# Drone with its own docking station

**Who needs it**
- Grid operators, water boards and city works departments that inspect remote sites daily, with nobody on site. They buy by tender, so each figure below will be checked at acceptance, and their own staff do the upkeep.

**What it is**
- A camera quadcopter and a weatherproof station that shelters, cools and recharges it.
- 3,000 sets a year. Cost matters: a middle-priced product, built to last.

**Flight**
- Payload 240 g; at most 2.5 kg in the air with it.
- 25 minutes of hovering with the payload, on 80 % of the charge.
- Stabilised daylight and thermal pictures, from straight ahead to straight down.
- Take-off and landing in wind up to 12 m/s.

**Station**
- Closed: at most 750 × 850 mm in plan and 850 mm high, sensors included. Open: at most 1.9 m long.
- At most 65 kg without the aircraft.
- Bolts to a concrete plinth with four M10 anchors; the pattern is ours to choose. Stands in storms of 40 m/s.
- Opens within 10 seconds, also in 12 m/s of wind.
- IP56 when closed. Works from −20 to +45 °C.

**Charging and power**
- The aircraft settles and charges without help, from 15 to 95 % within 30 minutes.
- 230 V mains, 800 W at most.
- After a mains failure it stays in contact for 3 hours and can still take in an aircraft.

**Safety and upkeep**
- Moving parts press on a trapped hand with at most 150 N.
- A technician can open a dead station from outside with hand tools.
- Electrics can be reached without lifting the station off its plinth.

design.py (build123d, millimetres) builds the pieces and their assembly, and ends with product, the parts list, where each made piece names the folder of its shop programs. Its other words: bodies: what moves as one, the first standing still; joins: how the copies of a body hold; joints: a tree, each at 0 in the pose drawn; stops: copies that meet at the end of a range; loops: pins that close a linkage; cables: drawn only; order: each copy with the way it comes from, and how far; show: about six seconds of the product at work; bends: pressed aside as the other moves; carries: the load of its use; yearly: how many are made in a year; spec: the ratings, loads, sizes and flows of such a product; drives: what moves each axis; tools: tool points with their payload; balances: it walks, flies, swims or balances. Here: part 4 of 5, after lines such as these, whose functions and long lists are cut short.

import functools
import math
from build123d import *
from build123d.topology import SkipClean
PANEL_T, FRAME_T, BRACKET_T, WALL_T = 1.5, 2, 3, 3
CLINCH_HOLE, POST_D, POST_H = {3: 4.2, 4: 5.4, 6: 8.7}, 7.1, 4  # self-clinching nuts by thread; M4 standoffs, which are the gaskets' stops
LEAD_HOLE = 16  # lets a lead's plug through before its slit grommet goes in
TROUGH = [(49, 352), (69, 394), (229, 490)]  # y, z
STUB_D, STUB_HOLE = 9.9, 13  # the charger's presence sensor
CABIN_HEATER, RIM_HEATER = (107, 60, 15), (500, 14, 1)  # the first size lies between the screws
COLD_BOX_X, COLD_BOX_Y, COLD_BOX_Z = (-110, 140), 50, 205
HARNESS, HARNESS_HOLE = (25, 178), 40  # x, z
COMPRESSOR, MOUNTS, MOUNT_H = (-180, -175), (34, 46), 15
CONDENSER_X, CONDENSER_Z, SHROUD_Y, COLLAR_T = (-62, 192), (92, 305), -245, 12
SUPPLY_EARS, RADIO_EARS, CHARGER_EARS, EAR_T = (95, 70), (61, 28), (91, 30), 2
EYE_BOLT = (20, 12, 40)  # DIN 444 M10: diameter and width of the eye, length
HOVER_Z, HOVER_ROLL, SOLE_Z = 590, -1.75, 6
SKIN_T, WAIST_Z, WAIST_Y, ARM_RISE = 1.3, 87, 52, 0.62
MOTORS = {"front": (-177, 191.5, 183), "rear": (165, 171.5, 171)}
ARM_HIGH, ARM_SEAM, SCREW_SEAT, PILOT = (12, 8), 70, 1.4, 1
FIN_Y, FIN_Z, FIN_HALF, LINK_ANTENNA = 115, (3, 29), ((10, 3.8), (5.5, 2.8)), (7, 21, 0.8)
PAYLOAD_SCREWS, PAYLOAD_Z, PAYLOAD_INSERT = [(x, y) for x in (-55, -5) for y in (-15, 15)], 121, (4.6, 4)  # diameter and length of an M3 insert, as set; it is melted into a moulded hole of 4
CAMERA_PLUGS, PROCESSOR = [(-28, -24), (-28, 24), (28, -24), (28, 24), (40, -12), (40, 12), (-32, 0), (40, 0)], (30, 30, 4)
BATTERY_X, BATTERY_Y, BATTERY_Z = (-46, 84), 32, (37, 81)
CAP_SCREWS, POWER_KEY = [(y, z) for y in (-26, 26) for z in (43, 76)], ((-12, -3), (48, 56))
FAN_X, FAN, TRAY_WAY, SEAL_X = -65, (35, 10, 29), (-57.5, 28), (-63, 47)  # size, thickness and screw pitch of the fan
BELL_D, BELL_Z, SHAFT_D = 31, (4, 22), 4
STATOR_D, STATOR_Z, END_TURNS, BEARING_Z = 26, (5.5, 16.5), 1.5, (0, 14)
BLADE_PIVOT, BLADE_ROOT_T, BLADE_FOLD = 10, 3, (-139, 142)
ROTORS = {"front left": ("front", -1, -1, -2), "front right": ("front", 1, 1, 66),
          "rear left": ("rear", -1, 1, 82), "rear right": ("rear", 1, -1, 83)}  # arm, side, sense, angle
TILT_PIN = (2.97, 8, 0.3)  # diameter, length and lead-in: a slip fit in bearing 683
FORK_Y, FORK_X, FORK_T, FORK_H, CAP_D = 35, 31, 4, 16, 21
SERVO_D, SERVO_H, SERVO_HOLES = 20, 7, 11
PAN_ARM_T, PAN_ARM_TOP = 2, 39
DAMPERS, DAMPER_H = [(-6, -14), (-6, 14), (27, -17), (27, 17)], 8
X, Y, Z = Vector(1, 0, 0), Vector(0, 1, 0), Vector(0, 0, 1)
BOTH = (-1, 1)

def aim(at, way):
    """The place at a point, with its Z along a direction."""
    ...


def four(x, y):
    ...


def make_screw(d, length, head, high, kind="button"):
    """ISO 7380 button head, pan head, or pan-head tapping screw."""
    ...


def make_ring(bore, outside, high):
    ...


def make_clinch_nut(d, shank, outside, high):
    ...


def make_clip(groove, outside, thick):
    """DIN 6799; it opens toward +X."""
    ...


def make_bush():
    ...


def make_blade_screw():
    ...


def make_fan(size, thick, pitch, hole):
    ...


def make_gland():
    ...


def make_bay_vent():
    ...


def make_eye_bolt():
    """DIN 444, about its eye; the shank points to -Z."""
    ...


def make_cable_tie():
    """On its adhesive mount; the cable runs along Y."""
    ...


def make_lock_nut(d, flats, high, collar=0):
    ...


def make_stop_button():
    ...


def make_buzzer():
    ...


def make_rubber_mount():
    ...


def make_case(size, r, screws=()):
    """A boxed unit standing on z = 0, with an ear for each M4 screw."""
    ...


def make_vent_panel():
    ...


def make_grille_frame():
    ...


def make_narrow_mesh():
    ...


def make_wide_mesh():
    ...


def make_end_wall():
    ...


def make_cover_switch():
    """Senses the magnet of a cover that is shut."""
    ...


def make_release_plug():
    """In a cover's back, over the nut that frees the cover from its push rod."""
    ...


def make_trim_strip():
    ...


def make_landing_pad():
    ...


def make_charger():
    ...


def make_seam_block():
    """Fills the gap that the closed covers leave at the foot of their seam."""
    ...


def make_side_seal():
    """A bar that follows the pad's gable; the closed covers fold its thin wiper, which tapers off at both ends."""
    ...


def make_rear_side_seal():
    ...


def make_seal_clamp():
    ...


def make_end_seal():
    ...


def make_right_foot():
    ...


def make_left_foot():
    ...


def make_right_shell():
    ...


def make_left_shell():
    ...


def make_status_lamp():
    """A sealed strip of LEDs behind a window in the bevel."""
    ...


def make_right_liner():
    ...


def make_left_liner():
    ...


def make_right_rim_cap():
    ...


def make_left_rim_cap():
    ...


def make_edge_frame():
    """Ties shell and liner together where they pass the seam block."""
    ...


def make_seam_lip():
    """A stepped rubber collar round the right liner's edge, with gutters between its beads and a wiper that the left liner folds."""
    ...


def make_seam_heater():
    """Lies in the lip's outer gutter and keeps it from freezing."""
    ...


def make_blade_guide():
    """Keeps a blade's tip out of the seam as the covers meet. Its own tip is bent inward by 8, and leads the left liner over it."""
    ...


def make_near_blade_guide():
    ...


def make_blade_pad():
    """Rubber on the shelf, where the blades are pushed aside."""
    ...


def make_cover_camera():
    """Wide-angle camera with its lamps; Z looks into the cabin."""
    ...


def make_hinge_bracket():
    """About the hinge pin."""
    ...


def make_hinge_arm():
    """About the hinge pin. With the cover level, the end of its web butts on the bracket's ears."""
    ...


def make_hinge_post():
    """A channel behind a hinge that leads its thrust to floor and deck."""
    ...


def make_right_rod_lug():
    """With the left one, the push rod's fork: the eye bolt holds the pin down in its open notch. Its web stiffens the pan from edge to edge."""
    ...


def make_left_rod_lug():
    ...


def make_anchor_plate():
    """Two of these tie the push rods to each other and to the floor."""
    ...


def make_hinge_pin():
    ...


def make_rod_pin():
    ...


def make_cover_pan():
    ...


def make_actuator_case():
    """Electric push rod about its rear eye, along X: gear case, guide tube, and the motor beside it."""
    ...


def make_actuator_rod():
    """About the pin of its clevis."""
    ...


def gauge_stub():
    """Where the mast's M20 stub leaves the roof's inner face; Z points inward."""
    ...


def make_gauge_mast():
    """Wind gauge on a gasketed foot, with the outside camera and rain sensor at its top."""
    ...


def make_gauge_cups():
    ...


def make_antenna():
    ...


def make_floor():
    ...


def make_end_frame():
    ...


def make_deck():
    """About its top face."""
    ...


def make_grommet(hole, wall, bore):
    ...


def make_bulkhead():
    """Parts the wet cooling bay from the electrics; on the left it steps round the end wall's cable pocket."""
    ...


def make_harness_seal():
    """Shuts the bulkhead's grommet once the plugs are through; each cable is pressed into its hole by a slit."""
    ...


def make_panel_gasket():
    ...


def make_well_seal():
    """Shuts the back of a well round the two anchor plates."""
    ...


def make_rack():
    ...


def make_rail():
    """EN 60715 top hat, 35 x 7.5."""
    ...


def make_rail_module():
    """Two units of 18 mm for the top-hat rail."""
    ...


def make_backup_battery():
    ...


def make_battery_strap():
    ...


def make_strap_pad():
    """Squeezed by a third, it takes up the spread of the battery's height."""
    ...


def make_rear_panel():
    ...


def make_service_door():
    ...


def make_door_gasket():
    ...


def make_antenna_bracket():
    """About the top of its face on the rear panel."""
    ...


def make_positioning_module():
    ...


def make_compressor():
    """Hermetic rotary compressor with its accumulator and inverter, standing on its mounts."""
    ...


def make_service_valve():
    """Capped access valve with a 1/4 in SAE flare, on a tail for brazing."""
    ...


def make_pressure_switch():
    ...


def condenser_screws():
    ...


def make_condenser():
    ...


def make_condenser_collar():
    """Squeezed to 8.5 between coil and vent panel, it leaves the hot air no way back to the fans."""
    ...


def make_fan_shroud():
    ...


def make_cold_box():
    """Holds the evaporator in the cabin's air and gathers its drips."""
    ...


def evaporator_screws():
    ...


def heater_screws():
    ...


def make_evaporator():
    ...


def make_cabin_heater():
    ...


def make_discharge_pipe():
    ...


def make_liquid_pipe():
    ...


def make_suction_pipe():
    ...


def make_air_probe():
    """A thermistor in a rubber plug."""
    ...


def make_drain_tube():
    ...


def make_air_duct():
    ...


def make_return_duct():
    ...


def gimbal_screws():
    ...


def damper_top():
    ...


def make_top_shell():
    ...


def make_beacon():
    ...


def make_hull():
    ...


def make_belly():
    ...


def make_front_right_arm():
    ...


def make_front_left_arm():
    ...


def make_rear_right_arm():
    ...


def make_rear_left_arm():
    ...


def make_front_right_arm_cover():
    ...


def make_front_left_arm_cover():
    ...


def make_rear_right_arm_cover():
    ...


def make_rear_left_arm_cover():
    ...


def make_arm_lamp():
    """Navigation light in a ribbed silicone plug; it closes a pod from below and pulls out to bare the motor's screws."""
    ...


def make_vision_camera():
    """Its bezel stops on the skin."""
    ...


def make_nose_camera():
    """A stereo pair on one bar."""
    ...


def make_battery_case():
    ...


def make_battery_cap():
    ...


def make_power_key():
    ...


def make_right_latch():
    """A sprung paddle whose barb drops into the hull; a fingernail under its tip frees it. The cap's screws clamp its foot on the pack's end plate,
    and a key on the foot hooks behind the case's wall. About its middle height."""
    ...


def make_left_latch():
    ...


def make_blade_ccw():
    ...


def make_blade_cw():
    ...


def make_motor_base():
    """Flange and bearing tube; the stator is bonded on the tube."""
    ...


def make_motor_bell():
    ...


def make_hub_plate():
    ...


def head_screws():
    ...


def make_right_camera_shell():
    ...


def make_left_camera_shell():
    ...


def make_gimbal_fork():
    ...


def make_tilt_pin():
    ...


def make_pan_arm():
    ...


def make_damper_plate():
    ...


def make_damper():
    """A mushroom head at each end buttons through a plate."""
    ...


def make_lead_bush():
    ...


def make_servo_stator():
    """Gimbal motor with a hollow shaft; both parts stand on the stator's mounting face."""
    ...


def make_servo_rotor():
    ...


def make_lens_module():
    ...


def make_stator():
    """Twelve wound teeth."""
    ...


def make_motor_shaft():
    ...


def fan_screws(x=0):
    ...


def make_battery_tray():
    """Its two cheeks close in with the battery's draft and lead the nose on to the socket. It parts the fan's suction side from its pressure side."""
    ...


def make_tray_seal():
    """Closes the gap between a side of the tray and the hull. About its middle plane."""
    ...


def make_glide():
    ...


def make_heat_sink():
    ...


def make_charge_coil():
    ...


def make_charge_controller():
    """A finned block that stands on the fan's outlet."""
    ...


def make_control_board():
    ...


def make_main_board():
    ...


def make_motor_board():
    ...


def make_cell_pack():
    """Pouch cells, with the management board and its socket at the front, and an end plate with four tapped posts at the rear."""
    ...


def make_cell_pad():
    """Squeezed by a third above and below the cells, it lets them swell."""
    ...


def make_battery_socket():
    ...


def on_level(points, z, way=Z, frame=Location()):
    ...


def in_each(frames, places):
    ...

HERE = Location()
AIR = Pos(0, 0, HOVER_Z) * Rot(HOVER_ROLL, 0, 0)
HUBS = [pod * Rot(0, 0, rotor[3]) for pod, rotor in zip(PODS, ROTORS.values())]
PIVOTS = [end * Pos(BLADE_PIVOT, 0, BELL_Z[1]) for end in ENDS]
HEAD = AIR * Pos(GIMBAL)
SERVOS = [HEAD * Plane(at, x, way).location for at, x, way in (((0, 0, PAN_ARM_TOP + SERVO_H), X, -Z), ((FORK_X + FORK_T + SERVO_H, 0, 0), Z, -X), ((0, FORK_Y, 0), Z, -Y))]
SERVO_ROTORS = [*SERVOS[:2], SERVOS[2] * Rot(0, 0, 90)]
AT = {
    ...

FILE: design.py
    "Blade screw": in_each(in_each(HUBS, PIVOTS), [Pos(0, 0, BLADE_ROOT_T + 1.6)]),
    # Gimbal
    "Damper plate": [HEAD * Pos(0, 0, PAN_ARM_TOP + SERVO_H + z) for z in (0, PANEL_T + DAMPER_H)],
    "Gimbal screw": on_level(gimbal_screws(), damper_top(), -Z, AIR),
    "Damper": on_level(DAMPERS, PAN_ARM_TOP + SERVO_H + PANEL_T, Z, HEAD),
    "Servo stator": SERVOS,
    "Servo rotor": SERVO_ROTORS,
    "Stator screw": [at * aim((0, s * SERVO_HOLES / 2, -grip), -Z) for at, grip in zip(SERVOS, (PANEL_T, PAN_ARM_T, 2)) for s in BOTH],
    "Rotor screw": [at * Pos(0, s * SERVO_HOLES / 2, SERVO_H + grip) for at, grip in zip(SERVO_ROTORS, (PAN_ARM_T, 2, SKIN_T)) for s in BOTH],
    "Pan arm": [HEAD],
    "Gimbal fork": [HEAD],
    "Lead bush": [HEAD * aim(*end) for end in (((0, 0, PAN_ARM_TOP - PAN_ARM_T), -Z), ((FORK_X + FORK_T + SERVO_H + PAN_ARM_T, 0, 0), X))],
    "Right camera shell": [HEAD],
    "Left camera shell": [HEAD],
    "Camera screw": [HEAD * aim(p + Y * (PILOT + SCREW_SEAT), Y) for p in head_screws()],
    "Lens module": [HEAD],
    "Tilt outer ring": [HEAD * aim((0, 1 - FORK_Y, 0), Y)],
    "Tilt inner ring": [HEAD * aim((0, 1 - FORK_Y, 0), Y)],
    "Tilt pin": [HEAD * aim((0, -FORK_Y - FORK_T, 0), Y)],
}

if __name__ == "__main__":
    m6x10 = make_screw(6, 10, 10.5, 3.3)
    m4x6 = make_screw(4, 6, 7.6, 2.2)
    m4x10 = make_screw(4, 10, 7.6, 2.2)
    m4x12 = make_screw(4, 12, 7.6, 2.2)
    m4x8 = make_screw(4, 8, 7.6, 2.2)
    tapping_3_5x19 = make_screw(3.5, 19, 6.6, 2.9, "tapping")
    m6x8 = make_screw(6, 8, 10.5, 3.3)
    m4x30 = make_screw(4, 30, 7.6, 2.2)
    m3x6 = make_screw(3, 6, 5.7, 1.65)
    m3x16 = make_screw(3, 16, 5.7, 1.65)
    m6x12 = make_screw(6, 12, 10.5, 3.3)

    tapping_4_2x13 = make_screw(4.2, 13, 8, 3.5, "tapping")
    tapping_2_9x9_5 = make_screw(2.9, 9.5, 5.5, 2.4, "tapping")
    tapping_2_2x9_5 = make_screw(2.2, 9.5, 4.2, 1.8, "tapping")
    tapping_2_2x6_5 = make_screw(2.2, 6.5, 4.2, 1.8, "tapping")
    m2_5x6 = make_screw(2.5, 6, 5, 2.1, "pan")
    m2x4 = make_screw(2, 4, 4, 1.6, "pan")
    right_foot = make_right_foot()
    left_foot = make_left_foot()
    floor_nut = make_clinch_nut(4, CLINCH_HOLE[4], 7.9, 2)
    floor_post = make_ring(4, POST_D, POST_H)
    foot_nut = make_clinch_nut(6, CLINCH_HOLE[6], 11, 4)
    end_frame = make_end_frame()
    end_wall = make_end_wall()
    release_plug = make_release_plug()
    release_bolt = make_eye_bolt()
    release_nut = make_lock_nut(10, 16, 8.4)
    cover_switch = make_cover_switch()
    cover_magnet = make_ring(0, 20, 6)
    cable_tie = make_cable_tie()
    rim_heater = make_case(RIM_HEATER, 1)
    bay_vent = make_bay_vent()
    panel_gasket = make_panel_gasket()
    trim_strip = make_trim_strip()
    door_gasket = make_door_gasket()
    service_door = make_service_door()
    seam_block = make_seam_block()
    seal_clamp = make_seal_clamp()
    end_seal = make_end_seal()
    rubber_mount = make_rubber_mount()
    condenser_fan = make_fan(120, 25, 105, 4.4)
    intake_fan = make_fan(60, 25, 50, 4)
    cabin_fan = make_fan(80, 25, 71.5, 4.4)
    power_supply = make_case((230, 127, 41), 2, four(*SUPPLY_EARS))
    radio_unit = make_case((110, 80, 30), 4, four(*RADIO_EARS))
    rail = make_rail()
    breaker = make_rail_module()
    control_board = make_control_board()
    board_post = make_ring(3, 4.2, 10)
    bond_stud = make_ring(0, 4, 10)
    bond_lug = make_ring(4.3, 9, 0.8)
    bond_nut = make_lock_nut(4, 7, 3.2, 1.8)
    gland = make_gland()
    gland_nut = make_lock_nut(20, 26, 5)
    stop_button = make_stop_button()
    buzzer = make_buzzer()
    stop_nut = make_lock_nut(22, 28, 5)
    harness_grommet = make_grommet(HARNESS_HOLE, FRAME_T, HARNESS_HOLE - 3)
    harness_seal = make_harness_seal()
    wall_grommet = make_grommet(LEAD_HOLE, WALL_T, 7)
    deck_grommet = make_grommet(LEAD_HOLE, FRAME_T, 7)
    panel_grommet = make_grommet(LEAD_HOLE, PANEL_T, 5)
    well_seal = make_well_seal()
    hinge_bracket = make_hinge_bracket()
    hinge_post = make_hinge_post()
    hinge_pin = make_hinge_pin()
    hinge_clip = make_clip(8, 16, 1)
    anchor_plate = make_anchor_plate()
    actuator_case = make_actuator_case()
    actuator_rod = make_actuator_rod()
    rod_pin = make_rod_pin()
    cover_pan = make_cover_pan()
    hinge_arm = make_hinge_arm()
    hinge_bush = make_bush()
    right_rod_lug = make_right_rod_lug()
    left_rod_lug = make_left_rod_lug()
    status_lamp = make_status_lamp()
    blade_pad = make_blade_pad()
    antenna = make_antenna()
    edge_frame = make_edge_frame()
    guide_nut = make_clinch_nut(3, CLINCH_HOLE[3], 6.3, 1.5)
    arm_lamp = make_arm_lamp()
    side_camera = make_vision_camera()
    link_antenna = make_case(LINK_ANTENNA, 1)
    payload_insert = make_ring(3, *PAYLOAD_INSERT)
    tray_grommet = make_grommet(LEAD_HOLE, 1, 9)
    tray_seal = make_tray_seal()
    cell_pad = make_cell_pad()
    battery_glide = make_glide()
    satellite_antenna = make_case((26, 26, 14), 3)
    motor_base = make_motor_base()
    outer_ring = make_ring(5.7, 9, 4)
    inner_ring = make_ring(4, 5.6, 4)
    stator = make_stator()
    magnet_ring = make_ring(STATOR_D + 0.5, BELL_D - 1.85, STATOR_Z[1] - STATOR_Z[0])
    motor_bell = make_motor_bell()
    motor_shaft = make_motor_shaft()
    shaft_clip = make_clip(3.2, 7, 0.6)
    blade_cw = make_blade_cw()
    blade_ccw = make_blade_ccw()
    blade_washer = make_ring(4.3, 9, 0.6)
    hub_plate = make_hub_plate()
    blade_screw = make_blade_screw()
    damper_plate = make_damper_plate()
    damper = make_damper()
    servo_stator = make_servo_stator()
    servo_rotor = make_servo_rotor()
    lead_bush = make_lead_bush()
    assembly = Compound(children=[
        AT["Floor"][0] * make_floor(),  # Floor-1
        *[at * right_foot for at in AT["Right foot"]],  # Right foot
        *[at * left_foot for at in AT["Left foot"]],  # Left foot
        *[at * floor_nut for at in AT["Floor nut"]],  # Floor nut
        *[at * floor_post for at in AT["Floor post"]],  # Floor post
        *[at * foot_nut for at in AT["Foot nut"]],  # Foot nut
        *[at * m6x10 for at in AT["Foot screw"]],  # Foot screw
        *[at * end_frame for at in AT["End frame"]],  # End frame
        *[at * floor_nut for at in AT["Frame nut"]],  # Frame nut
        *[at * floor_post for at in AT["Frame post"]],  # Frame post
        *[at * m4x6 for at in AT["Frame screw"]],  # Frame screw
        AT["Bulkhead"][0] * make_bulkhead(),  # Bulkhead-1
        AT["Rack"][0] * make_rack(),  # Rack-1
        *[at * floor_nut for at in AT["Bulkhead nut"]],  # Bulkhead nut
        *[at * floor_nut for at in AT["Rack nut"]],  # Rack nut
        *[at * m4x6 for at in AT["Partition screw"]],  # Partition screw
        AT["Deck"][0] * make_deck(),  # Deck-1
        *[at * floor_nut for at in AT["Deck nut"]],  # Deck nut
        *[at * floor_post for at in AT["Deck post"]],  # Deck post
        *[at * m4x6 for at in AT["Deck screw"]],  # Deck screw
        *[at * end_wall for at in AT["End wall"]],  # End wall
        *[at * cover_switch for at in AT["Cover switch"]],  # Cover switch
        *[at * cable_tie for at in AT["Cable tie"]],  # Cable tie
        AT["Vent panel"][0] * make_vent_panel(),  # Vent panel-1
        AT["Rear panel"][0] * make_rear_panel(),  # Rear panel-1
        *[at * panel_gasket for at in AT["Panel gasket"]],  # Panel gasket
        *[at * m4x6 for at in AT["Panel screw"]],  # Panel screw
        *[at * m4x10 for at in AT["Return screw"]],  # Return screw
        *[at * trim_strip for at in AT["Trim strip"]],  # Trim strip
        AT["Grille frame"][0] * make_grille_frame(),  # Grille frame-1
        AT["Narrow mesh"][0] * make_narrow_mesh(),  # Narrow mesh-1
        AT["Wide mesh"][0] * make_wide_mesh(),  # Wide mesh-1
        *[at * floor_nut for at in AT["Grille nut"]],  # Grille nut
        *[at * m4x12 for at in AT["Grille screw"]],  # Grille screw
        *[at * m4x8 for at in AT["Mullion screw"]],  # Mullion screw
        *[at * floor_nut for at in AT["Rear nut"]],  # Rear nut
        *[at * floor_post for at in AT["Door post"]],  # Door post
        *[at * door_gasket for at in AT["Door gasket"]],  # Door gasket
        *[at * service_door for at in AT["Service door"]],  # Service door
        *[at * m4x6 for at in AT["Door screw"]],  # Door screw
        AT["Antenna bracket"][0] * make_antenna_bracket(),  # Antenna bracket-1
        *[at * m4x8 for at in AT["Bracket screw"]],  # Bracket screw
        AT["Positioning module"][0] * make_positioning_module(),  # Positioning module-1
        *[at * m4x8 for at in AT["Module screw"]],  # Module screw
        AT["Landing pad"][0] * make_landing_pad(),  # Landing pad-1
        *[at * m4x8 for at in AT["Pad screw"]],  # Pad screw
        *[at * seam_block for at in AT["Seam block"]],  # Seam block
        AT["Side seal"][0] * make_side_seal(),  # Side seal-1
        AT["Rear side seal"][0] * make_rear_side_seal(),  # Rear side seal-1
        *[at * seal_clamp for at in AT["Seal clamp"]],  # Seal clamp
        *[at * tapping_3_5x19 for at in AT["Clamp screw"]],  # Clamp screw
        *[at * end_seal for at in AT["End seal"]],  # End seal
        *[at * rim_heater for at in AT["Rim heater"]],  # Rim heater
        AT["Stub grommet"][0] * make_grommet(STUB_HOLE, WALL_T, STUB_D - 0.4),  # Stub grommet-1
        AT["Charger"][0] * make_charger(),  # Charger-1
        *[at * m4x6 for at in AT["Charger screw"]],  # Charger screw
        AT["Compressor"][0] * make_compressor(),  # Compressor-1
        *[at * rubber_mount for at in AT["Rubber mount"]],  # Rubber mount
        *[at * m6x8 for at in AT["Mount screw"]],  # Mount screw
        *[at * m6x8 for at in AT["Compressor screw"]],  # Compressor screw
        AT["Condenser"][0] * make_condenser(),  # Condenser-1
        AT["Fan shroud"][0] * make_fan_shroud(),  # Fan shroud-1
        AT["Condenser collar"][0] * make_condenser_collar(),  # Condenser collar-1
        *[at * floor_nut for at in AT["Shroud nut"]],  # Shroud nut
        *[at * m4x8 for at in AT["Condenser screw"]],  # Condenser screw
        *[at * m4x6 for at in AT["Shroud screw"]],  # Shroud screw
        *[at * condenser_fan for at in AT["Condenser fan"]],  # Condenser fan
        *[at * m4x30 for at in AT["Fan screw"]],  # Fan screw
        *[at * intake_fan for at in AT["Intake fan"]],  # Intake fan
        *[at * m4x8 for at in AT["Intake screw"]],  # Intake screw
        AT["Cold box"][0] * make_cold_box(),  # Cold box-1
        *[at * tapping_4_2x13 for at in AT["Cold box screw"]],  # Cold box screw
        AT["Evaporator"][0] * make_evaporator(),  # Evaporator-1
        *[at * m4x8 for at in AT["Evaporator screw"]],  # Evaporator screw
        AT["Cabin heater"][0] * make_cabin_heater(),  # Cabin heater-1
        *[at * m4x8 for at in AT["Heater screw"]],  # Heater screw
        *[at * cabin_fan for at in AT["Cabin fan"]],  # Cabin fan
        *[at * m4x30 for at in AT["Cabin fan screw"]],  # Cabin fan screw
        AT["Air duct"][0] * make_air_duct(),  # Air duct-1
        AT["Return duct"][0] * make_return_duct(),  # Return duct-1
        AT["Discharge pipe"][0] * make_discharge_pipe(),  # Discharge pipe-1
        AT["Liquid pipe"][0] * make_liquid_pipe(),  # Liquid pipe-1
        AT["Suction pipe"][0] * make_suction_pipe(),  # Suction pipe-1
        AT["Service valve"][0] * make_service_valve(),  # Service valve-1
        AT["Pressure switch"][0] * make_pressure_switch(),  # Pressure switch-1
        AT["Drain tube"][0] * make_drain_tube(),  # Drain tube-1
        AT["Air probe"][0] * make_air_probe(),  # Air probe-1
        AT["Flood sensor"][0] * make_case((24, 24, 12), 3, [(0, 20)]),  # Flood sensor-1
        AT["Sensor screw"][0] * m4x6,  # Sensor screw-1
        *[at * power_supply for at in AT["Power supply"]],  # Power supply
        *[at * radio_unit for at in AT["Radio unit"]],  # Radio unit
        *[at * m4x6 for at in AT["Rack screw"]],  # Rack screw
        *[at * rail for at in AT["Rail"]],  # Rail
        *[at * m4x6 for at in AT["Rail screw"]],  # Rail screw
        *[at * breaker for at in AT["Breaker"]],  # Breaker
        *[at * breaker for at in AT["Surge arrester"]],  # Surge arrester
        *[at * breaker for at in AT["Backup breaker"]],  # Backup breaker
        *[at * control_board for at in AT["Control board"]],  # Control board
        *[at * board_post for at in AT["Board post"]],  # Board post
        *[at * m3x6 for at in AT["Board screw"]],  # Board screw
        AT["Backup battery"][0] * make_backup_battery(),  # Backup battery-1
        AT["Strap pad"][0] * make_strap_pad(),  # Strap pad-1
        AT["Battery strap"][0] * make_battery_strap(),  # Battery strap-1
        *[at * m4x6 for at in AT["Strap screw"]],  # Strap screw
        AT["Earth stud"][0] * make_ring(0, 6, 16),  # Earth stud-1
        AT["Earth nut"][0] * make_lock_nut(6, 10, 5.2),  # Earth nut-1
        AT["Earth lug"][0] * make_ring(6.4, 12, 1),  # Earth lug-1
        *[at * bond_stud for at in AT["Bond stud"]],  # Bond stud
        *[at * bond_lug for at in AT["Bond lug"]],  # Bond lug
        *[at * bond_nut for at in AT["Bond nut"]],  # Bond nut
        *[at * gland for at in AT["Gland"]],  # Gland
        *[at * bay_vent for at in AT["Bay vent"]],  # Bay vent
        *[at * gland_nut for at in AT["Gland nut"]],  # Gland nut
        *[at * stop_button for at in AT["Stop button"]],  # Stop button
        *[at * buzzer for at in AT["Buzzer"]],  # Buzzer
        *[at * stop_nut for at in AT["Stop nut"]],  # Stop nut
        *[at * harness_grommet for at in AT["Harness grommet"]],  # Harness grommet
        *[at * harness_seal for at in AT["Harness seal"]],  # Harness seal
        *[at * wall_grommet for at in AT["Wall grommet"]],  # Wall grommet
        *[at * deck_grommet for at in AT["Deck grommet"]],  # Deck grommet
        *[at * panel_grommet for at in AT["Panel grommet"]],  # Panel grommet
        *[at * wall_grommet for at in AT["Cold box grommet"]],  # Cold box grommet
        *[at * well_seal for at in AT["Well seal"]],  # Well seal
        *[at * hinge_bracket for at in AT["Hinge bracket"]],  # Hinge bracket
        *[at * foot_nut for at in AT["Hinge nut"]],  # Hinge nut
        *[at * hinge_post for at in AT["Hinge post"]],  # Hinge post
        *[at * bond_stud for at in AT["Post stud"]],  # Post stud
        *[at * bond_nut for at in AT["Post nut"]],  # Post nut
        *[at * m6x12 for at in AT["Hinge screw"]],  # Hinge screw
        *[at * hinge_pin for at in AT["Hinge pin"]],  # Hinge pin
        *[at * hinge_clip for at in AT["Hinge clip"]],  # Hinge clip
        *[at * anchor_plate for at in AT["Anchor plate"]],  # Anchor plate
        *[at * foot_nut for at in AT["Anchor nut"]],  # Anchor nut
        *[at * m6x10 for at in AT["Anchor screw"]],  # Anchor screw
        *[at * actuator_case for at in AT["Actuator case"]],  # Actuator case
        *[at * actuator_rod for at in AT["Actuator rod"]],  # Actuator rod
        *[at * rod_pin for at in AT["Rod pin"]],  # Rod pin
        *[at * hinge_clip for at in AT["Rod clip"]],  # Rod clip
        AT["Right shell"][0] * make_right_shell(),  # Right shell-1
        AT["Left shell"][0] * make_left_shell(),  # Left shell-1
        AT["Right liner"][0] * make_right_liner(),  # Right liner-1
        AT["Left liner"][0] * make_left_liner(),  # Left liner-1
        AT["Right rim cap"][0] * make_right_rim_cap(),  # Right rim cap-1
        AT["Left rim cap"][0] * make_left_rim_cap(),  # Left rim cap-1
        *[at * cover_pan for at in AT["Cover pan"]],  # Cover pan
        *[at * hinge_arm for at in AT["Hinge arm"]],  # Hinge arm
        *[at * hinge_bush for at in AT["Hinge bush"]],  # Hinge bush
        *[at * right_rod_lug for at in AT["Right rod lug"]],  # Right rod lug
        *[at * left_rod_lug for at in AT["Left rod lug"]],  # Left rod lug
        *[at * release_bolt for at in AT["Release bolt"]],  # Release bolt
        *[at * release_nut for at in AT["Release nut"]],  # Release nut
        *[at * release_plug for at in AT["Release plug"]],  # Release plug
        *[at * cover_magnet for at in AT["Cover magnet"]],  # Cover magnet
        *[at * foot_nut for at in AT["Pan nut"]],  # Pan nut
        *[at * m6x10 for at in AT["Pan bolt"]],  # Pan bolt
        *[at * tapping_4_2x13 for at in AT["Pan screw"]],  # Pan screw
        *[at * floor_nut for at in AT["Liner nut"]],  # Liner nut
        *[at * m4x8 for at in AT["Liner screw"]],  # Liner screw
        *[at * status_lamp for at in AT["Status lamp"]],  # Status lamp
        *[at * blade_pad for at in AT["Blade pad"]],  # Blade pad
        *[at * antenna for at in AT["Antenna"]],  # Antenna
        *[at * tapping_2_9x9_5 for at in AT["Antenna screw"]],  # Antenna screw
        AT["Seam lip"][0] * make_seam_lip(),  # Seam lip-1
        AT["Seam heater"][0] * make_seam_heater(),  # Seam heater-1
        *[at * edge_frame for at in AT["Edge frame"]],  # Edge frame
        AT["Near blade guide"][0] * make_near_blade_guide(),  # Near blade guide-1
        AT["Blade guide"][0] * make_blade_guide(),  # Blade guide-1
        *[at * guide_nut for at in AT["Guide nut"]],  # Guide nut
        *[at * m3x6 for at in AT["Guide screw"]],  # Guide screw
        AT["Cover camera"][0] * make_cover_camera(),  # Cover camera-1
        AT["Gauge mast"][0] * make_gauge_mast(),  # Gauge mast-1
        AT["Gauge nut"][0] * gland_nut,  # Gauge nut-1
        AT["Gauge cups"][0] * make_gauge_cups(),  # Gauge cups-1
        AT["Hull"][0] * make_hull(),  # Hull-1
        AT["Top shell"][0] * make_top_shell(),  # Top shell-1
        AT["Belly"][0] * make_belly(),  # Belly-1
        AT["Front left arm"][0] * make_front_left_arm(),  # Front left arm-1
        AT["Front left arm cover"][0] * make_front_left_arm_cover(),  # Front left arm cover-1
        AT["Front right arm"][0] * make_front_right_arm(),  # Front right arm-1
        AT["Front right arm cover"][0] * make_front_right_arm_cover(),  # Front right arm cover-1
        AT["Rear left arm"][0] * make_rear_left_arm(),  # Rear left arm-1
        AT["Rear left arm cover"][0] * make_rear_left_arm_cover(),  # Rear left arm cover-1
        AT["Rear right arm"][0] * make_rear_right_arm(),  # Rear right arm-1
        AT["Rear right arm cover"][0] * make_rear_right_arm_cover(),  # Rear right arm cover-1
        *[at * tapping_2_2x9_5 for at in AT["Top screw"]],  # Top screw
        *[at * tapping_2_2x9_5 for at in AT["Arm screw"]],  # Arm screw
        *[at * tapping_2_2x6_5 for at in AT["Arm cover screw"]],  # Arm cover screw
        *[at * link_antenna for at in AT["Link antenna"]],  # Link antenna
        *[at * tapping_2_2x6_5 for at in AT["Belly screw"]],  # Belly screw
        *[at * arm_lamp for at in AT["Arm lamp"]],  # Arm lamp
        AT["Beacon"][0] * make_beacon(),  # Beacon-1
        *[at * payload_insert for at in AT["Payload insert"]],  # Payload insert
        *[at * side_camera for at in AT["Side camera"]],  # Side camera
        *[at * side_camera for at in AT["Belly camera"]],  # Belly camera
        AT["Nose camera"][0] * make_nose_camera(),  # Nose camera-1
        AT["Main board"][0] * make_main_board(),  # Main board-1
        *[at * tapping_2_2x6_5 for at in AT["Main board screw"]],  # Main board screw
        AT["Processor"][0] * make_case(PROCESSOR, 1),  # Processor-1
        AT["Heat sink"][0] * make_heat_sink(),  # Heat sink-1
        AT["Charge coil"][0] * make_charge_coil(),  # Charge coil-1
        AT["Battery tray"][0] * make_battery_tray(),  # Battery tray-1
        *[at * tray_grommet for at in AT["Tray grommet"]],  # Tray grommet
        *[at * battery_glide for at in AT["Battery glide"]],  # Battery glide
        *[at * tapping_2_2x6_5 for at in AT["Tray screw"]],  # Tray screw
        AT["Avionics fan"][0] * make_fan(*FAN, 3.2),  # Avionics fan-1
        AT["Charge controller"][0] * make_charge_controller(),  # Charge controller-1
        *[at * m3x16 for at in AT["Controller screw"]],  # Controller screw
        *[at * tray_seal for at in AT["Tray seal"]],  # Tray seal
        AT["Motor board"][0] * make_motor_board(),  # Motor board-1
        AT["Battery socket"][0] * make_battery_socket(),  # Battery socket-1
        *[at * satellite_antenna for at in AT["Satellite antenna"]],  # Satellite antenna
        AT["Battery case"][0] * make_battery_case(),  # Battery case-1
        AT["Battery cap"][0] * make_battery_cap(),  # Battery cap-1
        AT["Right latch"][0] * make_right_latch(),  # Right latch-1
        AT["Left latch"][0] * make_left_latch(),  # Left latch-1
        AT["Cell pack"][0] * make_cell_pack(),  # Cell pack-1
        *[at * cell_pad for at in AT["Cell pad"]],  # Cell pad
        AT["Power key"][0] * make_power_key(),  # Power key-1
        *[at * m2x4 for at in AT["Cap screw"]],  # Cap screw
        *[at * motor_base for at in AT["Motor base"]],  # Motor base
        *[at * m2_5x6 for at in AT["Motor screw"]],  # Motor screw
        *[at * outer_ring for at in AT["Outer ring"]],  # Outer ring
        *[at * inner_ring for at in AT["Inner ring"]],  # Inner ring
        *[at * stator for at in AT["Stator"]],  # Stator
        *[at * magnet_ring for at in AT["Magnet ring"]],  # Magnet ring
        *[at * motor_bell for at in AT["Motor bell"]],  # Motor bell
        *[at * motor_shaft for at in AT["Motor shaft"]],  # Motor shaft
        *[at * shaft_clip for at in AT["Shaft clip"]],  # Shaft clip
        *[at * blade_cw for at in AT["Blade cw"]],  # Blade cw
        *[at * blade_ccw for at in AT["Blade ccw"]],  # Blade ccw
        *[at * blade_washer for at in AT["Blade washer"]],  # Blade washer
        *[at * hub_plate for at in AT["Hub plate"]],  # Hub plate
        *[at * blade_screw for at in AT["Blade screw"]],  # Blade screw
        *[at * damper_plate for at in AT["Damper plate"]],  # Damper plate
        *[at * tapping_2_2x6_5 for at in AT["Gimbal screw"]],  # Gimbal screw
        *[at * damper for at in AT["Damper"]],  # Damper
        *[at * servo_stator for at in AT["Servo stator"]],  # Servo stator
        *[at * servo_rotor for at in AT["Servo rotor"]],  # Servo rotor
        *[at * m2x4 for at in AT["Stator screw"]],  # Stator screw
        *[at * m2x4 for at in AT["Rotor screw"]],  # Rotor screw
        AT["Pan arm"][0] * make_pan_arm(),  # Pan arm-1
        AT["Gimbal fork"][0] * make_gimbal_fork(),  # Gimbal fork-1
        *[at * lead_bush for at in AT["Lead bush"]],  # Lead bush
        AT["Right camera shell"][0] * make_right_camera_shell(),  # Right camera shell-1
        AT["Left camera shell"][0] * make_left_camera_shell(),  # Left camera shell-1
        *[at * tapping_2_2x6_5 for at in AT["Camera screw"]],  # Camera screw
        AT["Lens module"][0] * make_lens_module(),  # Lens module-1
        AT["Tilt outer ring"][0] * make_ring(4.4, 7, 3),  # Tilt outer ring-1
        AT["Tilt inner ring"][0] * make_ring(3, 4.3, 3),  # Tilt inner ring-1
        AT["Tilt pin"][0] * make_tilt_pin(),  # Tilt pin-1
    ])


# ======== The product
STEEL, GALVANISED, STAINLESS, ALUMINIUM = "mild steel S235", "galvanised steel DX51D", "stainless steel 304", "aluminium 5052-H32"
EPDM, NYLON = "rubber EPDM", "PA6-GF30"
WHITE, SLATE, DARK, PALE = "#dfe1e8 plastic", "#5d6878 plastic", "#3c444f plastic", "#cfd4dd plastic"
GIMBAL_GREY, BLADE_GREY, RUBBER = "#4b535e plastic", "#b4bac4 plastic", "black rubber"
WHITE_COAT, BLACK_COAT, ZINC, ANODISED = "#dfe1e8 paint", "black paint", "zinc steel", "black anodised"
PUSH_ROD = "linear actuator 24 V 60 W, 2000 N, stroke 105, self-locking lead screw, bushed eye and clevis, potentiometer and adjustable limit switches, IP66"
OUTRUNNER = "frameless brushless outrunner motor 2611, 12 slots, 14 poles, 22 V 180 W"
GIMBAL_MOTOR = "brushless gimbal motor 20 x 7 with bearings, angle sensor and driver, 22 V 3 W"
WIND_GAUGE = "cup wind gauge with rain sensor, network camera and a second camera port, 24 V 2 W over Ethernet"
VISION = "fisheye vision camera 11 mm, 3.3 V 0.2 W"
SLIT_GROMMET = "slit grommet for a 16 mm hole in a wall of {} mm"
PITCH = {2: 0.4, 3: 0.5, 4: 0.7, 6: 1, 10: 1.5, 20: 1.5, 22: 1}


def made(folder, material, finish, **more):
    return {"folder": folder, "material": material, "finish": finish, **more}


def bought(name, material, finish, grams, **more):
    return {"bought": name, "material": material, "finish": finish, "grams": grams, **more}


def stainless(standard):
    """Machine screws come with a patch of locking and sealing compound."""
    return {"bought": standard, "material": STAINLESS, "finish": "stainless steel"}


def thread(d, start, end, male=False):
    return {"male": male, "d": d, "pitch": PITCH[d], "from": start, "to": end}


def tapped(d, points, z0, z1):
    return [thread(d, (*p, z0), (*p, z1)) for p in points]


PIECES = {
    # Frame
    "Floor": made("floor", GALVANISED, WHITE_COAT),
    "Right foot": made("right_foot", STEEL, BLACK_COAT),
    "Left foot": made("left_foot", STEEL, BLACK_COAT),
    "Floor nut": {"bought": "CLINCH M4"},
    "Floor post": {"bought": "STANDOFF M4x4"},
    "Foot nut": {"bought": "CLINCH M6"},
    "Foot screw": stainless("ISO7380 M6x10"),
    "End frame": made("end_frame", GALVANISED, ZINC),
    "Frame nut": {"bought": "CLINCH M4"},
    "Frame post": {"bought": "STANDOFF M4x4"},
    "Frame screw": stainless("ISO7380 M4x6"),
    "Bulkhead": made("bulkhead", ALUMINIUM, "aluminium"),
    "Rack": made("rack", ALUMINIUM, "aluminium"),
    "Bulkhead nut": {"bought": "CLINCH M4"},
    "Rack nut": {"bought": "CLINCH M4"},
    "Partition screw": stainless("ISO7380 M4x6"),
    "Deck": made("deck", GALVANISED, ZINC),
    "Deck nut": {"bought": "CLINCH M4"},
    "Deck post": {"bought": "STANDOFF M4x4"},
    "Deck screw": stainless("ISO7380 M4x6"),
    # Panels and grille
    "End wall": made("end_wall", "ASA", WHITE),
    "Cover switch": bought("Hall switch 5 V, 3 mT, in a rubber plug for a 24 mm hole", "rubber EPDM", "#4a5058 rubber", 5),
    "Cable tie": bought("cable tie on an adhesive mount 19 x 19", "PA6", "white plastic", 1.5),
    "Vent panel": made("vent_panel", ALUMINIUM, WHITE_COAT),
    "Rear panel": made("rear_panel", ALUMINIUM, WHITE_COAT),
    "Panel gasket": made("panel_gasket", "foam", RUBBER),
    "Panel screw": stainless("ISO7380 M4x6"),
    "Return screw": stainless("ISO7380 M4x10"),
    "Trim strip": made("trim_strip", "ASA", WHITE),
    "Grille frame": made("grille_frame", "ASA", SLATE),
    "Narrow mesh": made("narrow_mesh", ALUMINIUM, "#33383f paint"),
    "Wide mesh": made("wide_mesh", ALUMINIUM, "#33383f paint"),
    "Grille nut": {"bought": "CLINCH M4"},
    "Grille screw": stainless("ISO7380 M4x12"),
    "Mullion screw": stainless("ISO7380 M4x8"),
    "Rear nut": {"bought": "CLINCH M4"},
    "Door post": {"bought": "STANDOFF M4x4"},
    "Door gasket": made("door_gasket", "foam", RUBBER),
    "Service door": made("service_door", ALUMINIUM, WHITE_COAT),
    "Door screw": stainless("ISO7380 M4x6"),
    "Antenna bracket": made("antenna_bracket", ALUMINIUM, WHITE_COAT),
    "Bracket screw": stainless("ISO7380 M4x8"),
    "Positioning module": bought("RTK reference receiver with antenna, 5 V 2 W", "ASA", WHITE, 380, threads=tapped(4, four(14, 14), 0, 8)),
    "Module screw": stainless("ISO7380 M4x8"),
    # Landing pad
    "Landing pad": made("landing_pad", "ASA", SLATE),
    "Pad screw": stainless("ISO7380 M4x8"),
    "Seam block": made("seam_block", "ASA", SLATE),
    "Side seal": made("side_seal", EPDM, RUBBER),
    "Rear side seal": made("rear_side_seal", EPDM, RUBBER),
    "Seal clamp": made("seal_clamp", "ASA", SLATE),
    "Clamp screw": stainless("TAPPING 3.5x19"),
    "End seal": made("end_seal", EPDM, RUBBER),
    "Rim heater": bought("self-adhesive PTC foil heater 500 x 14, 24 V 10 W, 50 C", "PET", "black plastic", 10),
    "Stub grommet": bought("grommet for a 13 mm hole", "rubber EPDM", RUBBER, 0.6),
    "Charger": bought("inductive charging transmitter, 48 V in, 35 V 350 W", "PC", "black plastic", 1100),
    "Charger screw": stainless("ISO7380 M4x6"),
    # Cooling
    "Compressor": bought("rotary compressor with inverter, 48 V 300 W", "steel", "black paint", 4200),
    "Rubber mount": bought("rubber buffer 20 x 15, M6 both ends", "rubber NR", RUBBER, 14, threads=tapped(6, [(0, 0)], 0, 7) + tapped(6, [(0, 0)], MOUNT_H, MOUNT_H - 7)),
    "Mount screw": stainless("ISO7380 M6x8"),
    "Compressor screw": stainless("ISO7380 M6x8"),
    "Condenser": bought("condenser coil 254 x 213 x 30 with filter drier", "copper", "aluminium", 1100, threads=[thread(4, (x, SHROUD_Y, z), (x, SHROUD_Y - 8, z))
            for x, z in condenser_screws()]),
    "Fan shroud": made("fan_shroud", GALVANISED, ZINC),
    "Condenser collar": made("condenser_collar", "foam", RUBBER),
    "Shroud nut": {"bought": "CLINCH M4"},
    "Condenser screw": stainless("ISO7380 M4x8"),
    "Shroud screw": stainless("ISO7380 M4x6"),
    "Condenser fan": bought("fan 120 x 25, 24 V 6 W, IP68", "PBT-GF30", "black plastic", 190),
    "Fan screw": stainless("ISO7380 M4x30"),
    "Intake fan": bought("fan 60 x 25, 24 V 2 W, IP68, with M4 inserts", "PBT-GF30", "black plastic", 60, threads=tapped(4, four(25, 25), 0, 10)),
    "Intake screw": stainless("ISO7380 M4x8"),
    "Cold box": made("cold_box", "PP", "black plastic"),
    "Cold box screw": stainless("TAPPING 4.2x13"),
    "Evaporator": bought("evaporator coil 86 x 119 x 50 with capillary", "copper", "aluminium", 600,
                         threads=tapped(4, evaporator_screws(), COLD_BOX_Z + WALL_T, COLD_BOX_Z + WALL_T + 8)
                         + [thread(4, list(at.position), list(at.position - X * 8)) for at in heater_screws()]),
    "Evaporator screw": stainless("ISO7380 M4x8"),
    "Cabin heater": bought("insulated finned PTC air heater 24 V 100 W, self-limiting at 90 C, with thermal fuse", "aluminium", "aluminium", 110),
    "Heater screw": stainless("ISO7380 M4x8"),
    "Cabin fan": bought("fan 80 x 25, 24 V 4 W, IP68", "PBT-GF30", "black plastic", 90),
    "Cabin fan screw": stainless("ISO7380 M4x30"),
    "Air duct": made("air_duct", "ABS", "black plastic"),
    "Return duct": made("return_duct", "ABS", "black plastic"),
    "Discharge pipe": made("discharge_pipe", "copper", "copper"),
    "Liquid pipe": made("liquid_pipe", "copper", "copper"),
    "Suction pipe": made("suction_pipe", "copper", "copper"),
    "Service valve": bought("refrigerant access valve 1/4 in SAE with cap, 6 mm tail", "brass", "brass", 18),
    "Pressure switch": bought("high-pressure cut-out 26 bar, normally closed, 6 mm tail", "brass", "brass", 30),
    "Drain tube": bought("drain elbow 16 mm with hose tail", "PVC", "light grey plastic", 25),
    "Air probe": bought("NTC air temperature probe 10k in a plug for a 10 mm hole", "rubber EPDM", RUBBER, 2),
    "Flood sensor": bought("water sensor with two electrodes and an open-collector output, 5 V", "ABS", "black plastic", 10),
    "Sensor screw": stainless("ISO7380 M4x6"),
    # Electrics
    "Power supply": bought("enclosed power supply with fan, 100-240 V in, fused outputs of 48 V 700 W and 24 V 350 W, temperature-compensated 12 V backup charger",
                           "aluminium", "aluminium", 1700),
    "Radio unit": bought("video link and network computer with a powered Ethernet port, 24 V 20 W", "aluminium", "black paint", 420),
    "Rack screw": stainless("ISO7380 M4x6"),
    "Rail": bought("top-hat rail 35 x 7.5 x 140", "steel", ZINC, 49),
    "Rail screw": stainless("ISO7380 M4x6"),
    "Breaker": bought("two-pole circuit breaker and mains switch, 230 V 10 A", "PA6", "light grey plastic", 220),
    "Surge arrester": bought("surge arrester 275 V 20 kA", "PA6", "light grey plastic", 210),
    "Backup breaker": bought("DC circuit breaker and switch, 25 A", "PA6", "light grey plastic", 220),
    "Control board": made("control_board", "FR4", "green"),
    "Board post": {"bought": "STANDOFF M3x10"},
    "Board screw": stainless("ISO7380 M3x6"),
    "Backup battery": bought("sealed lead-acid battery 12 V 12 Ah", "ABS", "black plastic", 3800),
    "Strap pad": made("strap_pad", "foam", RUBBER),
    "Battery strap": made("battery_strap", GALVANISED, ZINC),
    "Strap screw": stainless("ISO7380 M4x6"),
    "Earth stud": {"bought": "STUD M6x16"},
    "Earth nut": stainless("ISO4032 M6"),
    "Earth lug": bought("ring terminal M6", "copper", "tin", 0.7),
    "Bond stud": {"bought": "STUD M4x10"},
    "Bond lug": bought("earth ring terminal M4", "copper", "tin", 0.4),
    "Bond nut": stainless("ISO10511 M4"),
    "Gland": bought("cable gland M20 x 1.5", "PA6", "black plastic", 12, threads=[thread(20, (0, 0, 0), (0, 0, -9), True)]),
    "Bay vent": bought("labyrinth vent M20 x 1.5, 1 cm2 free, IP66", "PA6", "light grey plastic", 12, threads=[thread(20, (0, 0, 0), (0, 0, -9), True)]),
    "Gland nut": bought("lock nut M20 x 1.5", "PA6", "black plastic", 3, threads=tapped(20, [(0, 0)], 0, 5)),
    "Stop button": bought("emergency stop switch 22 mm, normally closed, 24 V 10 A", "PA6", "red plastic", 45, threads=[thread(22, (0, 0, 0), (0, 0, -12), True)]),
    "Buzzer": bought("panel buzzer 22 mm, 24 V 0.5 W, IP65", "PA6", "black plastic", 25, threads=[thread(22, (0, 0, 0), (0, 0, -12), True)]),
    "Stop nut": bought("lock nut M22 x 1", "PA6", "black plastic", 3, threads=tapped(22, [(0, 0)], 0, 5)),
    "Harness grommet": bought("grommet for a 40 mm hole", "rubber EPDM", RUBBER, 1.3),
    "Harness seal": made("harness_seal", EPDM, RUBBER),
    "Wall grommet": bought(SLIT_GROMMET.format(WALL_T), "rubber EPDM", RUBBER, 1),
    "Deck grommet": bought(SLIT_GROMMET.format(FRAME_T), "rubber EPDM", RUBBER, 1),
    "Panel grommet": bought(SLIT_GROMMET.format(PANEL_T), "rubber EPDM", RUBBER, 1),
    "Cold box grommet": bought(SLIT_GROMMET.format(WALL_T), "rubber EPDM", RUBBER, 1),
    "Well seal": made("well_seal", EPDM, RUBBER),
    # Cover drives
    "Hinge bracket": made("hinge_bracket", STEEL, BLACK_COAT),
    "Hinge nut": {"bought": "CLINCH M6"},
    "Hinge post": made("hinge_post", GALVANISED, ZINC),
    "Post stud": {"bought": "STUD M4x10"},
    "Post nut": stainless("ISO10511 M4"),
    "Hinge screw": stainless("ISO7380 M6x12"),
    "Hinge pin": made("hinge_pin", STAINLESS, "stainless steel"),
    "Hinge clip": stainless("DIN6799 8"),
    "Anchor plate": made("anchor_plate", STEEL, BLACK_COAT),
    "Anchor nut": {"bought": "CLINCH M6"},
    "Anchor screw": stainless("ISO7380 M6x10"),
    "Actuator case": bought(PUSH_ROD, "aluminium", "#24272c paint", 1250),
    "Actuator rod": bought(PUSH_ROD, "stainless steel", "stainless steel", 250),
    "Rod pin": made("rod_pin", STAINLESS, "stainless steel"),
    "Rod clip": stainless("DIN6799 8"),
    # Covers
    "Right shell": made("right_shell", "ASA", WHITE),
    "Left shell": made("left_shell", "ASA", WHITE),
    "Right liner": made("right_liner", "ASA", DARK),
    "Left liner": made("left_liner", "ASA", DARK),
    "Right rim cap": made("right_rim_cap", "ASA", WHITE),
    "Left rim cap": made("left_rim_cap", "ASA", WHITE),
    "Cover pan": made("cover_pan", ALUMINIUM, "aluminium"),
    "Hinge arm": made("hinge_arm", STEEL, BLACK_COAT),
    "Hinge bush": bought("flanged fibre-filled polymer bush 10 x 12 x 4, 80 MPa", NYLON, "dark grey plastic", 0.5),
    "Right rod lug": made("right_rod_lug", STEEL, BLACK_COAT),
    "Left rod lug": made("left_rod_lug", STEEL, BLACK_COAT),
    "Release bolt": bought("eye bolt DIN 444 M10 x 40", STAINLESS, "stainless steel", 42, threads=[thread(10, (0, 0, -14), (0, 0, -EYE_BOLT[2]), True)]),

    "Release nut": stainless("ISO4032 M10"),
    "Release plug": bought("blanking plug for a 24 mm hole", "rubber EPDM", "#dfe1e8 rubber", 3),
    "Cover magnet": bought("epoxy-coated disc magnet 20 x 6, N42", "neodymium", "black plastic", 14),
    "Pan nut": {"bought": "CLINCH M6"},
    "Pan bolt": stainless("ISO7380 M6x10"),
    "Pan screw": stainless("TAPPING 4.2x13"),
    "Liner nut": {"bought": "CLINCH M4"},
    "Liner screw": stainless("ISO7380 M4x8"),
    "Status lamp": bought("sealed LED status lamp 24 V 1 W", "PC", "#8d939c plastic", 8),
    "Blade pad": made("blade_pad", EPDM, RUBBER),
    "Antenna": bought("flat dual-band antenna 58 x 84", "PC", SLATE, 20),
    "Antenna screw": stainless("TAPPING 2.9x9.5"),
    "Seam lip": made("seam_lip", EPDM, RUBBER),
    "Seam heater": bought("self-adhesive PTC foil heater 830 x 5, 24 V 20 W, 50 C", "PET", "black plastic", 6),
    "Edge frame": made("edge_frame", "ASA", WHITE),
    "Near blade guide": made("near_blade_guide", ALUMINIUM, "aluminium"),
    "Blade guide": made("blade_guide", ALUMINIUM, "aluminium"),
    "Guide nut": {"bought": "CLINCH M3"},
    "Guide screw": stainless("ISO7380 M3x6"),
    "Cover camera": bought("wide-angle 1080p network camera with lamps, 24 V 3 W over Ethernet", "PC", "grey plastic", 60),
    "Gauge mast": bought(WIND_GAUGE, "ASA", WHITE, 210, threads=[thread(20, *(list((gauge_stub() * Pos(0, 0, z)).position) for z in (-3, 7)), True)]),
    "Gauge nut": bought("lock nut M20 x 1.5", "PA6", "black plastic", 3, threads=tapped(20, [(0, 0)], 0, 5)),
    "Gauge cups": bought(WIND_GAUGE, "ASA", WHITE, 30),
    # Airframe
    "Hull": made("hull", "PC-ABS", PALE),
    "Top shell": made("top_shell", "PC-ABS", PALE),
    "Belly": made("belly", "PC-ABS", PALE),
    "Front left arm": made("front_left_arm", NYLON, PALE),
    "Front left arm cover": made("front_left_arm_cover", NYLON, PALE),
    "Front right arm": made("front_right_arm", NYLON, PALE),
    "Front right arm cover": made("front_right_arm_cover", NYLON, PALE),
    "Rear left arm": made("rear_left_arm", NYLON, PALE),
    "Rear left arm cover": made("rear_left_arm_cover", NYLON, PALE),
    "Rear right arm": made("rear_right_arm", NYLON, PALE),
    "Rear right arm cover": made("rear_right_arm_cover", NYLON, PALE),
    "Top screw": stainless("TAPPING 2.2x9.5"),
    "Arm screw": stainless("TAPPING 2.2x9.5"),
    "Arm cover screw": stainless("TAPPING 2.2x6.5"),
    "Link antenna": bought("printed antenna 2.4 and 5.8 GHz, 7 x 21, with 1.13 coaxial lead and U.FL plug", "FR4", "black plastic", 0.3),
    "Belly screw": stainless("TAPPING 2.2x6.5"),
    "Arm lamp": bought("LED navigation light 5 V 0.3 W in a silicone plug", "silicone", PALE, 3),
    "Beacon": bought("LED strobe beacon 5 V 1 W", "PC", "light grey plastic", 3),
    "Payload insert": bought("heat-set threaded insert M3 x 4", "brass", "brass", 0.3, threads=tapped(3, [(0, 0)], PAYLOAD_INSERT[1], 0)),
    "Side camera": bought(VISION, "PC", "black plastic", 3),
    "Belly camera": bought(VISION, "PC", "black plastic", 3),
    "Nose camera": bought("fisheye stereo vision camera, base 38, 3.3 V 0.4 W", "PC", "black plastic", 4),
    # Avionics and battery
    "Main board": made("main_board", "FR4", "black"),
    "Main board screw": stainless("TAPPING 2.2x6.5"),
    "Processor": bought("vision and video link module in a shield can, 5 V 8 W", "steel", "tin", 22),
    "Heat sink": made("heat_sink", "aluminium 6063-T6", ANODISED),
    "Charge coil": bought("inductive charging coil 90 x 66, litz wire on ferrite, 300 W", "copper", "copper", 60),
    "Battery tray": made("battery_tray", ALUMINIUM, "aluminium"),
    "Tray grommet": bought(SLIT_GROMMET.format(1), "rubber EPDM", RUBBER, 1),
    "Battery glide": bought("self-adhesive glide 8 x 1.1", "PA6", "white plastic", 0.05),
    "Tray screw": stainless("TAPPING 2.2x6.5"),
    "Avionics fan": bought("fan 35 x 10, 5 V 1 W, IP55", "PBT-GF30", "black plastic", 10),
    "Charge controller": bought("potted resonant rectifier and 6S charge controller with SMBus, 25.2 V 12 A", "aluminium", ANODISED, 38, threads=tapped(3, fan_screws(), 0, 7)),
    "Controller screw": stainless("ISO7380 M3x16"),
    "Tray seal": made("tray_seal", "foam", RUBBER),
    "Motor board": made("motor_board", "FR4", "black"),
    "Battery socket": bought("nine-blade battery connector 40 A", "PA6", "black plastic", 11),
    "Satellite antenna": bought("RTK receiver with stacked patch antenna and three-axis compass, 3.3 V 0.6 W", "ceramic", "#c9a58c plastic", 38),
    "Battery case": made("battery_case", "PC V0", PALE),
    "Battery cap": made("battery_cap", "PC V0", PALE),
    "Right latch": made("right_latch", "PC V0", GIMBAL_GREY),
    "Left latch": made("left_latch", "PC V0", GIMBAL_GREY),
    "Cell pack": bought("lithium-ion battery 6S 22.1 V 6770 mAh with SMBus gauge, thermistor, protection and output switch", "aluminium", "aluminium", 590,
                        threads=[thread(2, (BATTERY_X[1] + 6.4, *p), (BATTERY_X[1] + 2, *p)) for p in CAP_SCREWS]),
    "Cell pad": made("cell_pad", "foam", RUBBER),
    "Power key": bought("sealed push switch 9 x 8, 30 V 50 mA", "PC", PALE, 0.5),
    "Cap screw": stainless("ISO7045 M2x4"),
    # Rotors
    "Motor base": made("motor_base", "aluminium 6061-T6", ANODISED),
    "Motor screw": stainless("ISO7045 M2.5x6"),
    "Outer ring": {"bought": "BEARING 684"},
    "Inner ring": {"bought": "BEARING 684"},
    "Stator": bought(OUTRUNNER, "copper", "copper", 30),
    "Magnet ring": bought(OUTRUNNER, "steel", "steel", 11),
    "Motor bell": made("motor_bell", "aluminium 6061-T6", ANODISED),
    "Motor shaft": made("motor_shaft", "stainless steel 303", "stainless steel"),
    "Shaft clip": stainless("DIN6799 3.2"),
    "Blade cw": made("blade_cw", NYLON, BLADE_GREY),
    "Blade ccw": made("blade_ccw", NYLON, BLADE_GREY),
    "Blade washer": bought("wave spring washer 4.3 x 9, free height 1.2, 12 N at 0.6", "stainless spring steel 301", "stainless steel", 0.06, flexible=True),
    "Hub plate": made("hub_plate", ALUMINIUM, ANODISED),
    "Blade screw": bought("shoulder screw 4 x 4.6, M3", "stainless steel", "stainless steel", 1, threads=[thread(3, (0, 0, -4.6), (0, 0, -8), True)]),
    # Gimbal
    "Damper plate": made("damper_plate", ALUMINIUM, ANODISED),
    "Gimbal screw": stainless("TAPPING 2.2x6.5"),
    "Damper": bought("silicone gimbal damper 8 mm", "silicone", RUBBER, 0.4),
    "Servo stator": bought(GIMBAL_MOTOR, "aluminium", "#2c3036 paint", 7, threads=tapped(2, [(0, s * SERVO_HOLES / 2) for s in BOTH], 0, 3.4)),
    "Servo rotor": bought(GIMBAL_MOTOR, "aluminium", "#2c3036 paint", 6, threads=tapped(2, [(0, s * SERVO_HOLES / 2) for s in BOTH], SERVO_H, 3.6)),
    "Stator screw": stainless("ISO7045 M2x4"),
    "Rotor screw": stainless("ISO7045 M2x4"),
    "Pan arm": made("pan_arm", ALUMINIUM, ANODISED),
    "Gimbal fork": made("gimbal_fork", NYLON, GIMBAL_GREY),
    "Lead bush": bought("flanged silicone cable bush for a 3 mm hole", "silicone", RUBBER, 0.02),
    "Right camera shell": made("right_camera_shell", "PC", GIMBAL_GREY),
    "Left camera shell": made("left_camera_shell", "PC", GIMBAL_GREY),
    "Camera screw": stainless("TAPPING 2.2x6.5"),
    "Lens module": bought("camera block: wide, medium and long lens, thermal imager, rangefinder, 22 V 6 W", "aluminium", "black plastic", 125),
    "Tilt outer ring": {"bought": "BEARING 683"},
    "Tilt inner ring": {"bought": "BEARING 683"},
    "Tilt pin": bought(f"ground undersize dowel pin {TILT_PIN[0]} x {TILT_PIN[1]}, h6", STAINLESS, "stainless steel", 0.44),
}


def every(*pieces):
    return [f"{piece}-{k + 1}" for piece in pieces for k in range(len(AT[piece]))]


def share(k, parts, *pieces):
    """Of each piece's copies, the k-th of so many equal lots."""
    return [copy for piece in pieces for copy in every(piece)[k * len(AT[piece]) // parts:(k + 1) * len(AT[piece]) // parts]]


def place(copy):
    piece, _, number = copy.rpartition("-")
    return AT[piece][int(number) - 1]


def point(frame, at=(0, 0, 0)):
    return list((frame * Pos(at)).position)


def way(frame, direction=Z):
    return list((frame * Pos(direction)).position - frame.position)


def joined(copies, to, how):
    return [[copy, to, how] for copy in copies]


def shared_out(copies, hosts, how):
    """Equal lots of the copies, each joined to its own host."""
    return [[copy, hosts[n * len(hosts) // len(copies)], how] for n, copy in enumerate(copies)]


def put(copies, direction=Z, travel=60, frame=HERE):
    return [{"put": [copy], "from": way(frame, direction), "travel": travel} for copy in ([copies] if isinstance(copies, str) else copies)]


def fit(copies, direction=Z, travel=35):
    """Copies that come in along one of their own axes."""
    return [step for copy in copies for step in put(copy, direction, travel, place(copy))]


def steer(copies, *moves, frame=HERE):
    """Copies that come in by several straight moves, listed from their place outward."""
    return [{"put": [copy], "path": [way(frame, move) for move in moves]} for copy in copies]


def group(name, first, steps, direction=Z, travel=300, frame=HERE):
    return [{"group": name, "steps": [{"put": [first]}, *clinched(first), *steps]}, *put("@" + name, direction, travel, frame)]


def clinched(host):
    """The steps that press a sheet's nuts, standoffs and studs in."""
    kind = lambda copy: PIECES[copy.rpartition("-")[0]].get("bought", "").split(" ")[0]
    return [step for copy, to, _ in joins if to == host and kind(copy) in ("CLINCH", "STANDOFF", "STUD") for step in fit([copy], Z if kind(copy) == "CLINCH" else -Z, 25)]


def sheets(copies, direction=Z, travel=300, frame=HERE):
    """Sheets that come in with their fasteners."""
    return [step for copy in copies for step in group(copy.lower().replace("-", " "), copy, [], direction, travel, frame)]


def hinge(name, on, frame, axis=Z, **more):
    return {"name": name, "type": "hinge", "on": on, "moves": name, "at": point(frame), "axis": way(frame, axis), **more}


def cable(d, *points, finish="black rubber"):
    """Points: body, frame, place, direction."""
    return {"d": d, "finish": finish, "through": [[body, point(frame, at), way(frame, Vector(toward).normalized())] for body, frame, at, toward in points]}


def run(body, frame, *points):
    return [(body, frame, at, toward) for at, toward in points]


HANDS = ("right", "left")
GUIDES = every("Near blade guide", "Blade guide")
BLADES = {name: share([n for n in ROTORS if ROTORS[n][2] == rotor[2]].index(name), 2, "Blade ccw" if rotor[2] > 0 else "Blade cw") for name, rotor in ROTORS.items()}
LANDED = {"flight.slide": TROUGH[0][1] - SOLE_Z - HOVER_Z, "flight.turn": -HOVER_ROLL}
PARKED = {f"{name} rotor": math.degrees(math.atan2(-side, -math.copysign(1, MOTORS[arm][0]))) + 90 - angle for name, (arm, side, _, angle) in ROTORS.items()}
FOLDED = {f"{name} blade {k + 1}": s * 55 for name in ROTORS for k, s in enumerate(BOTH)}
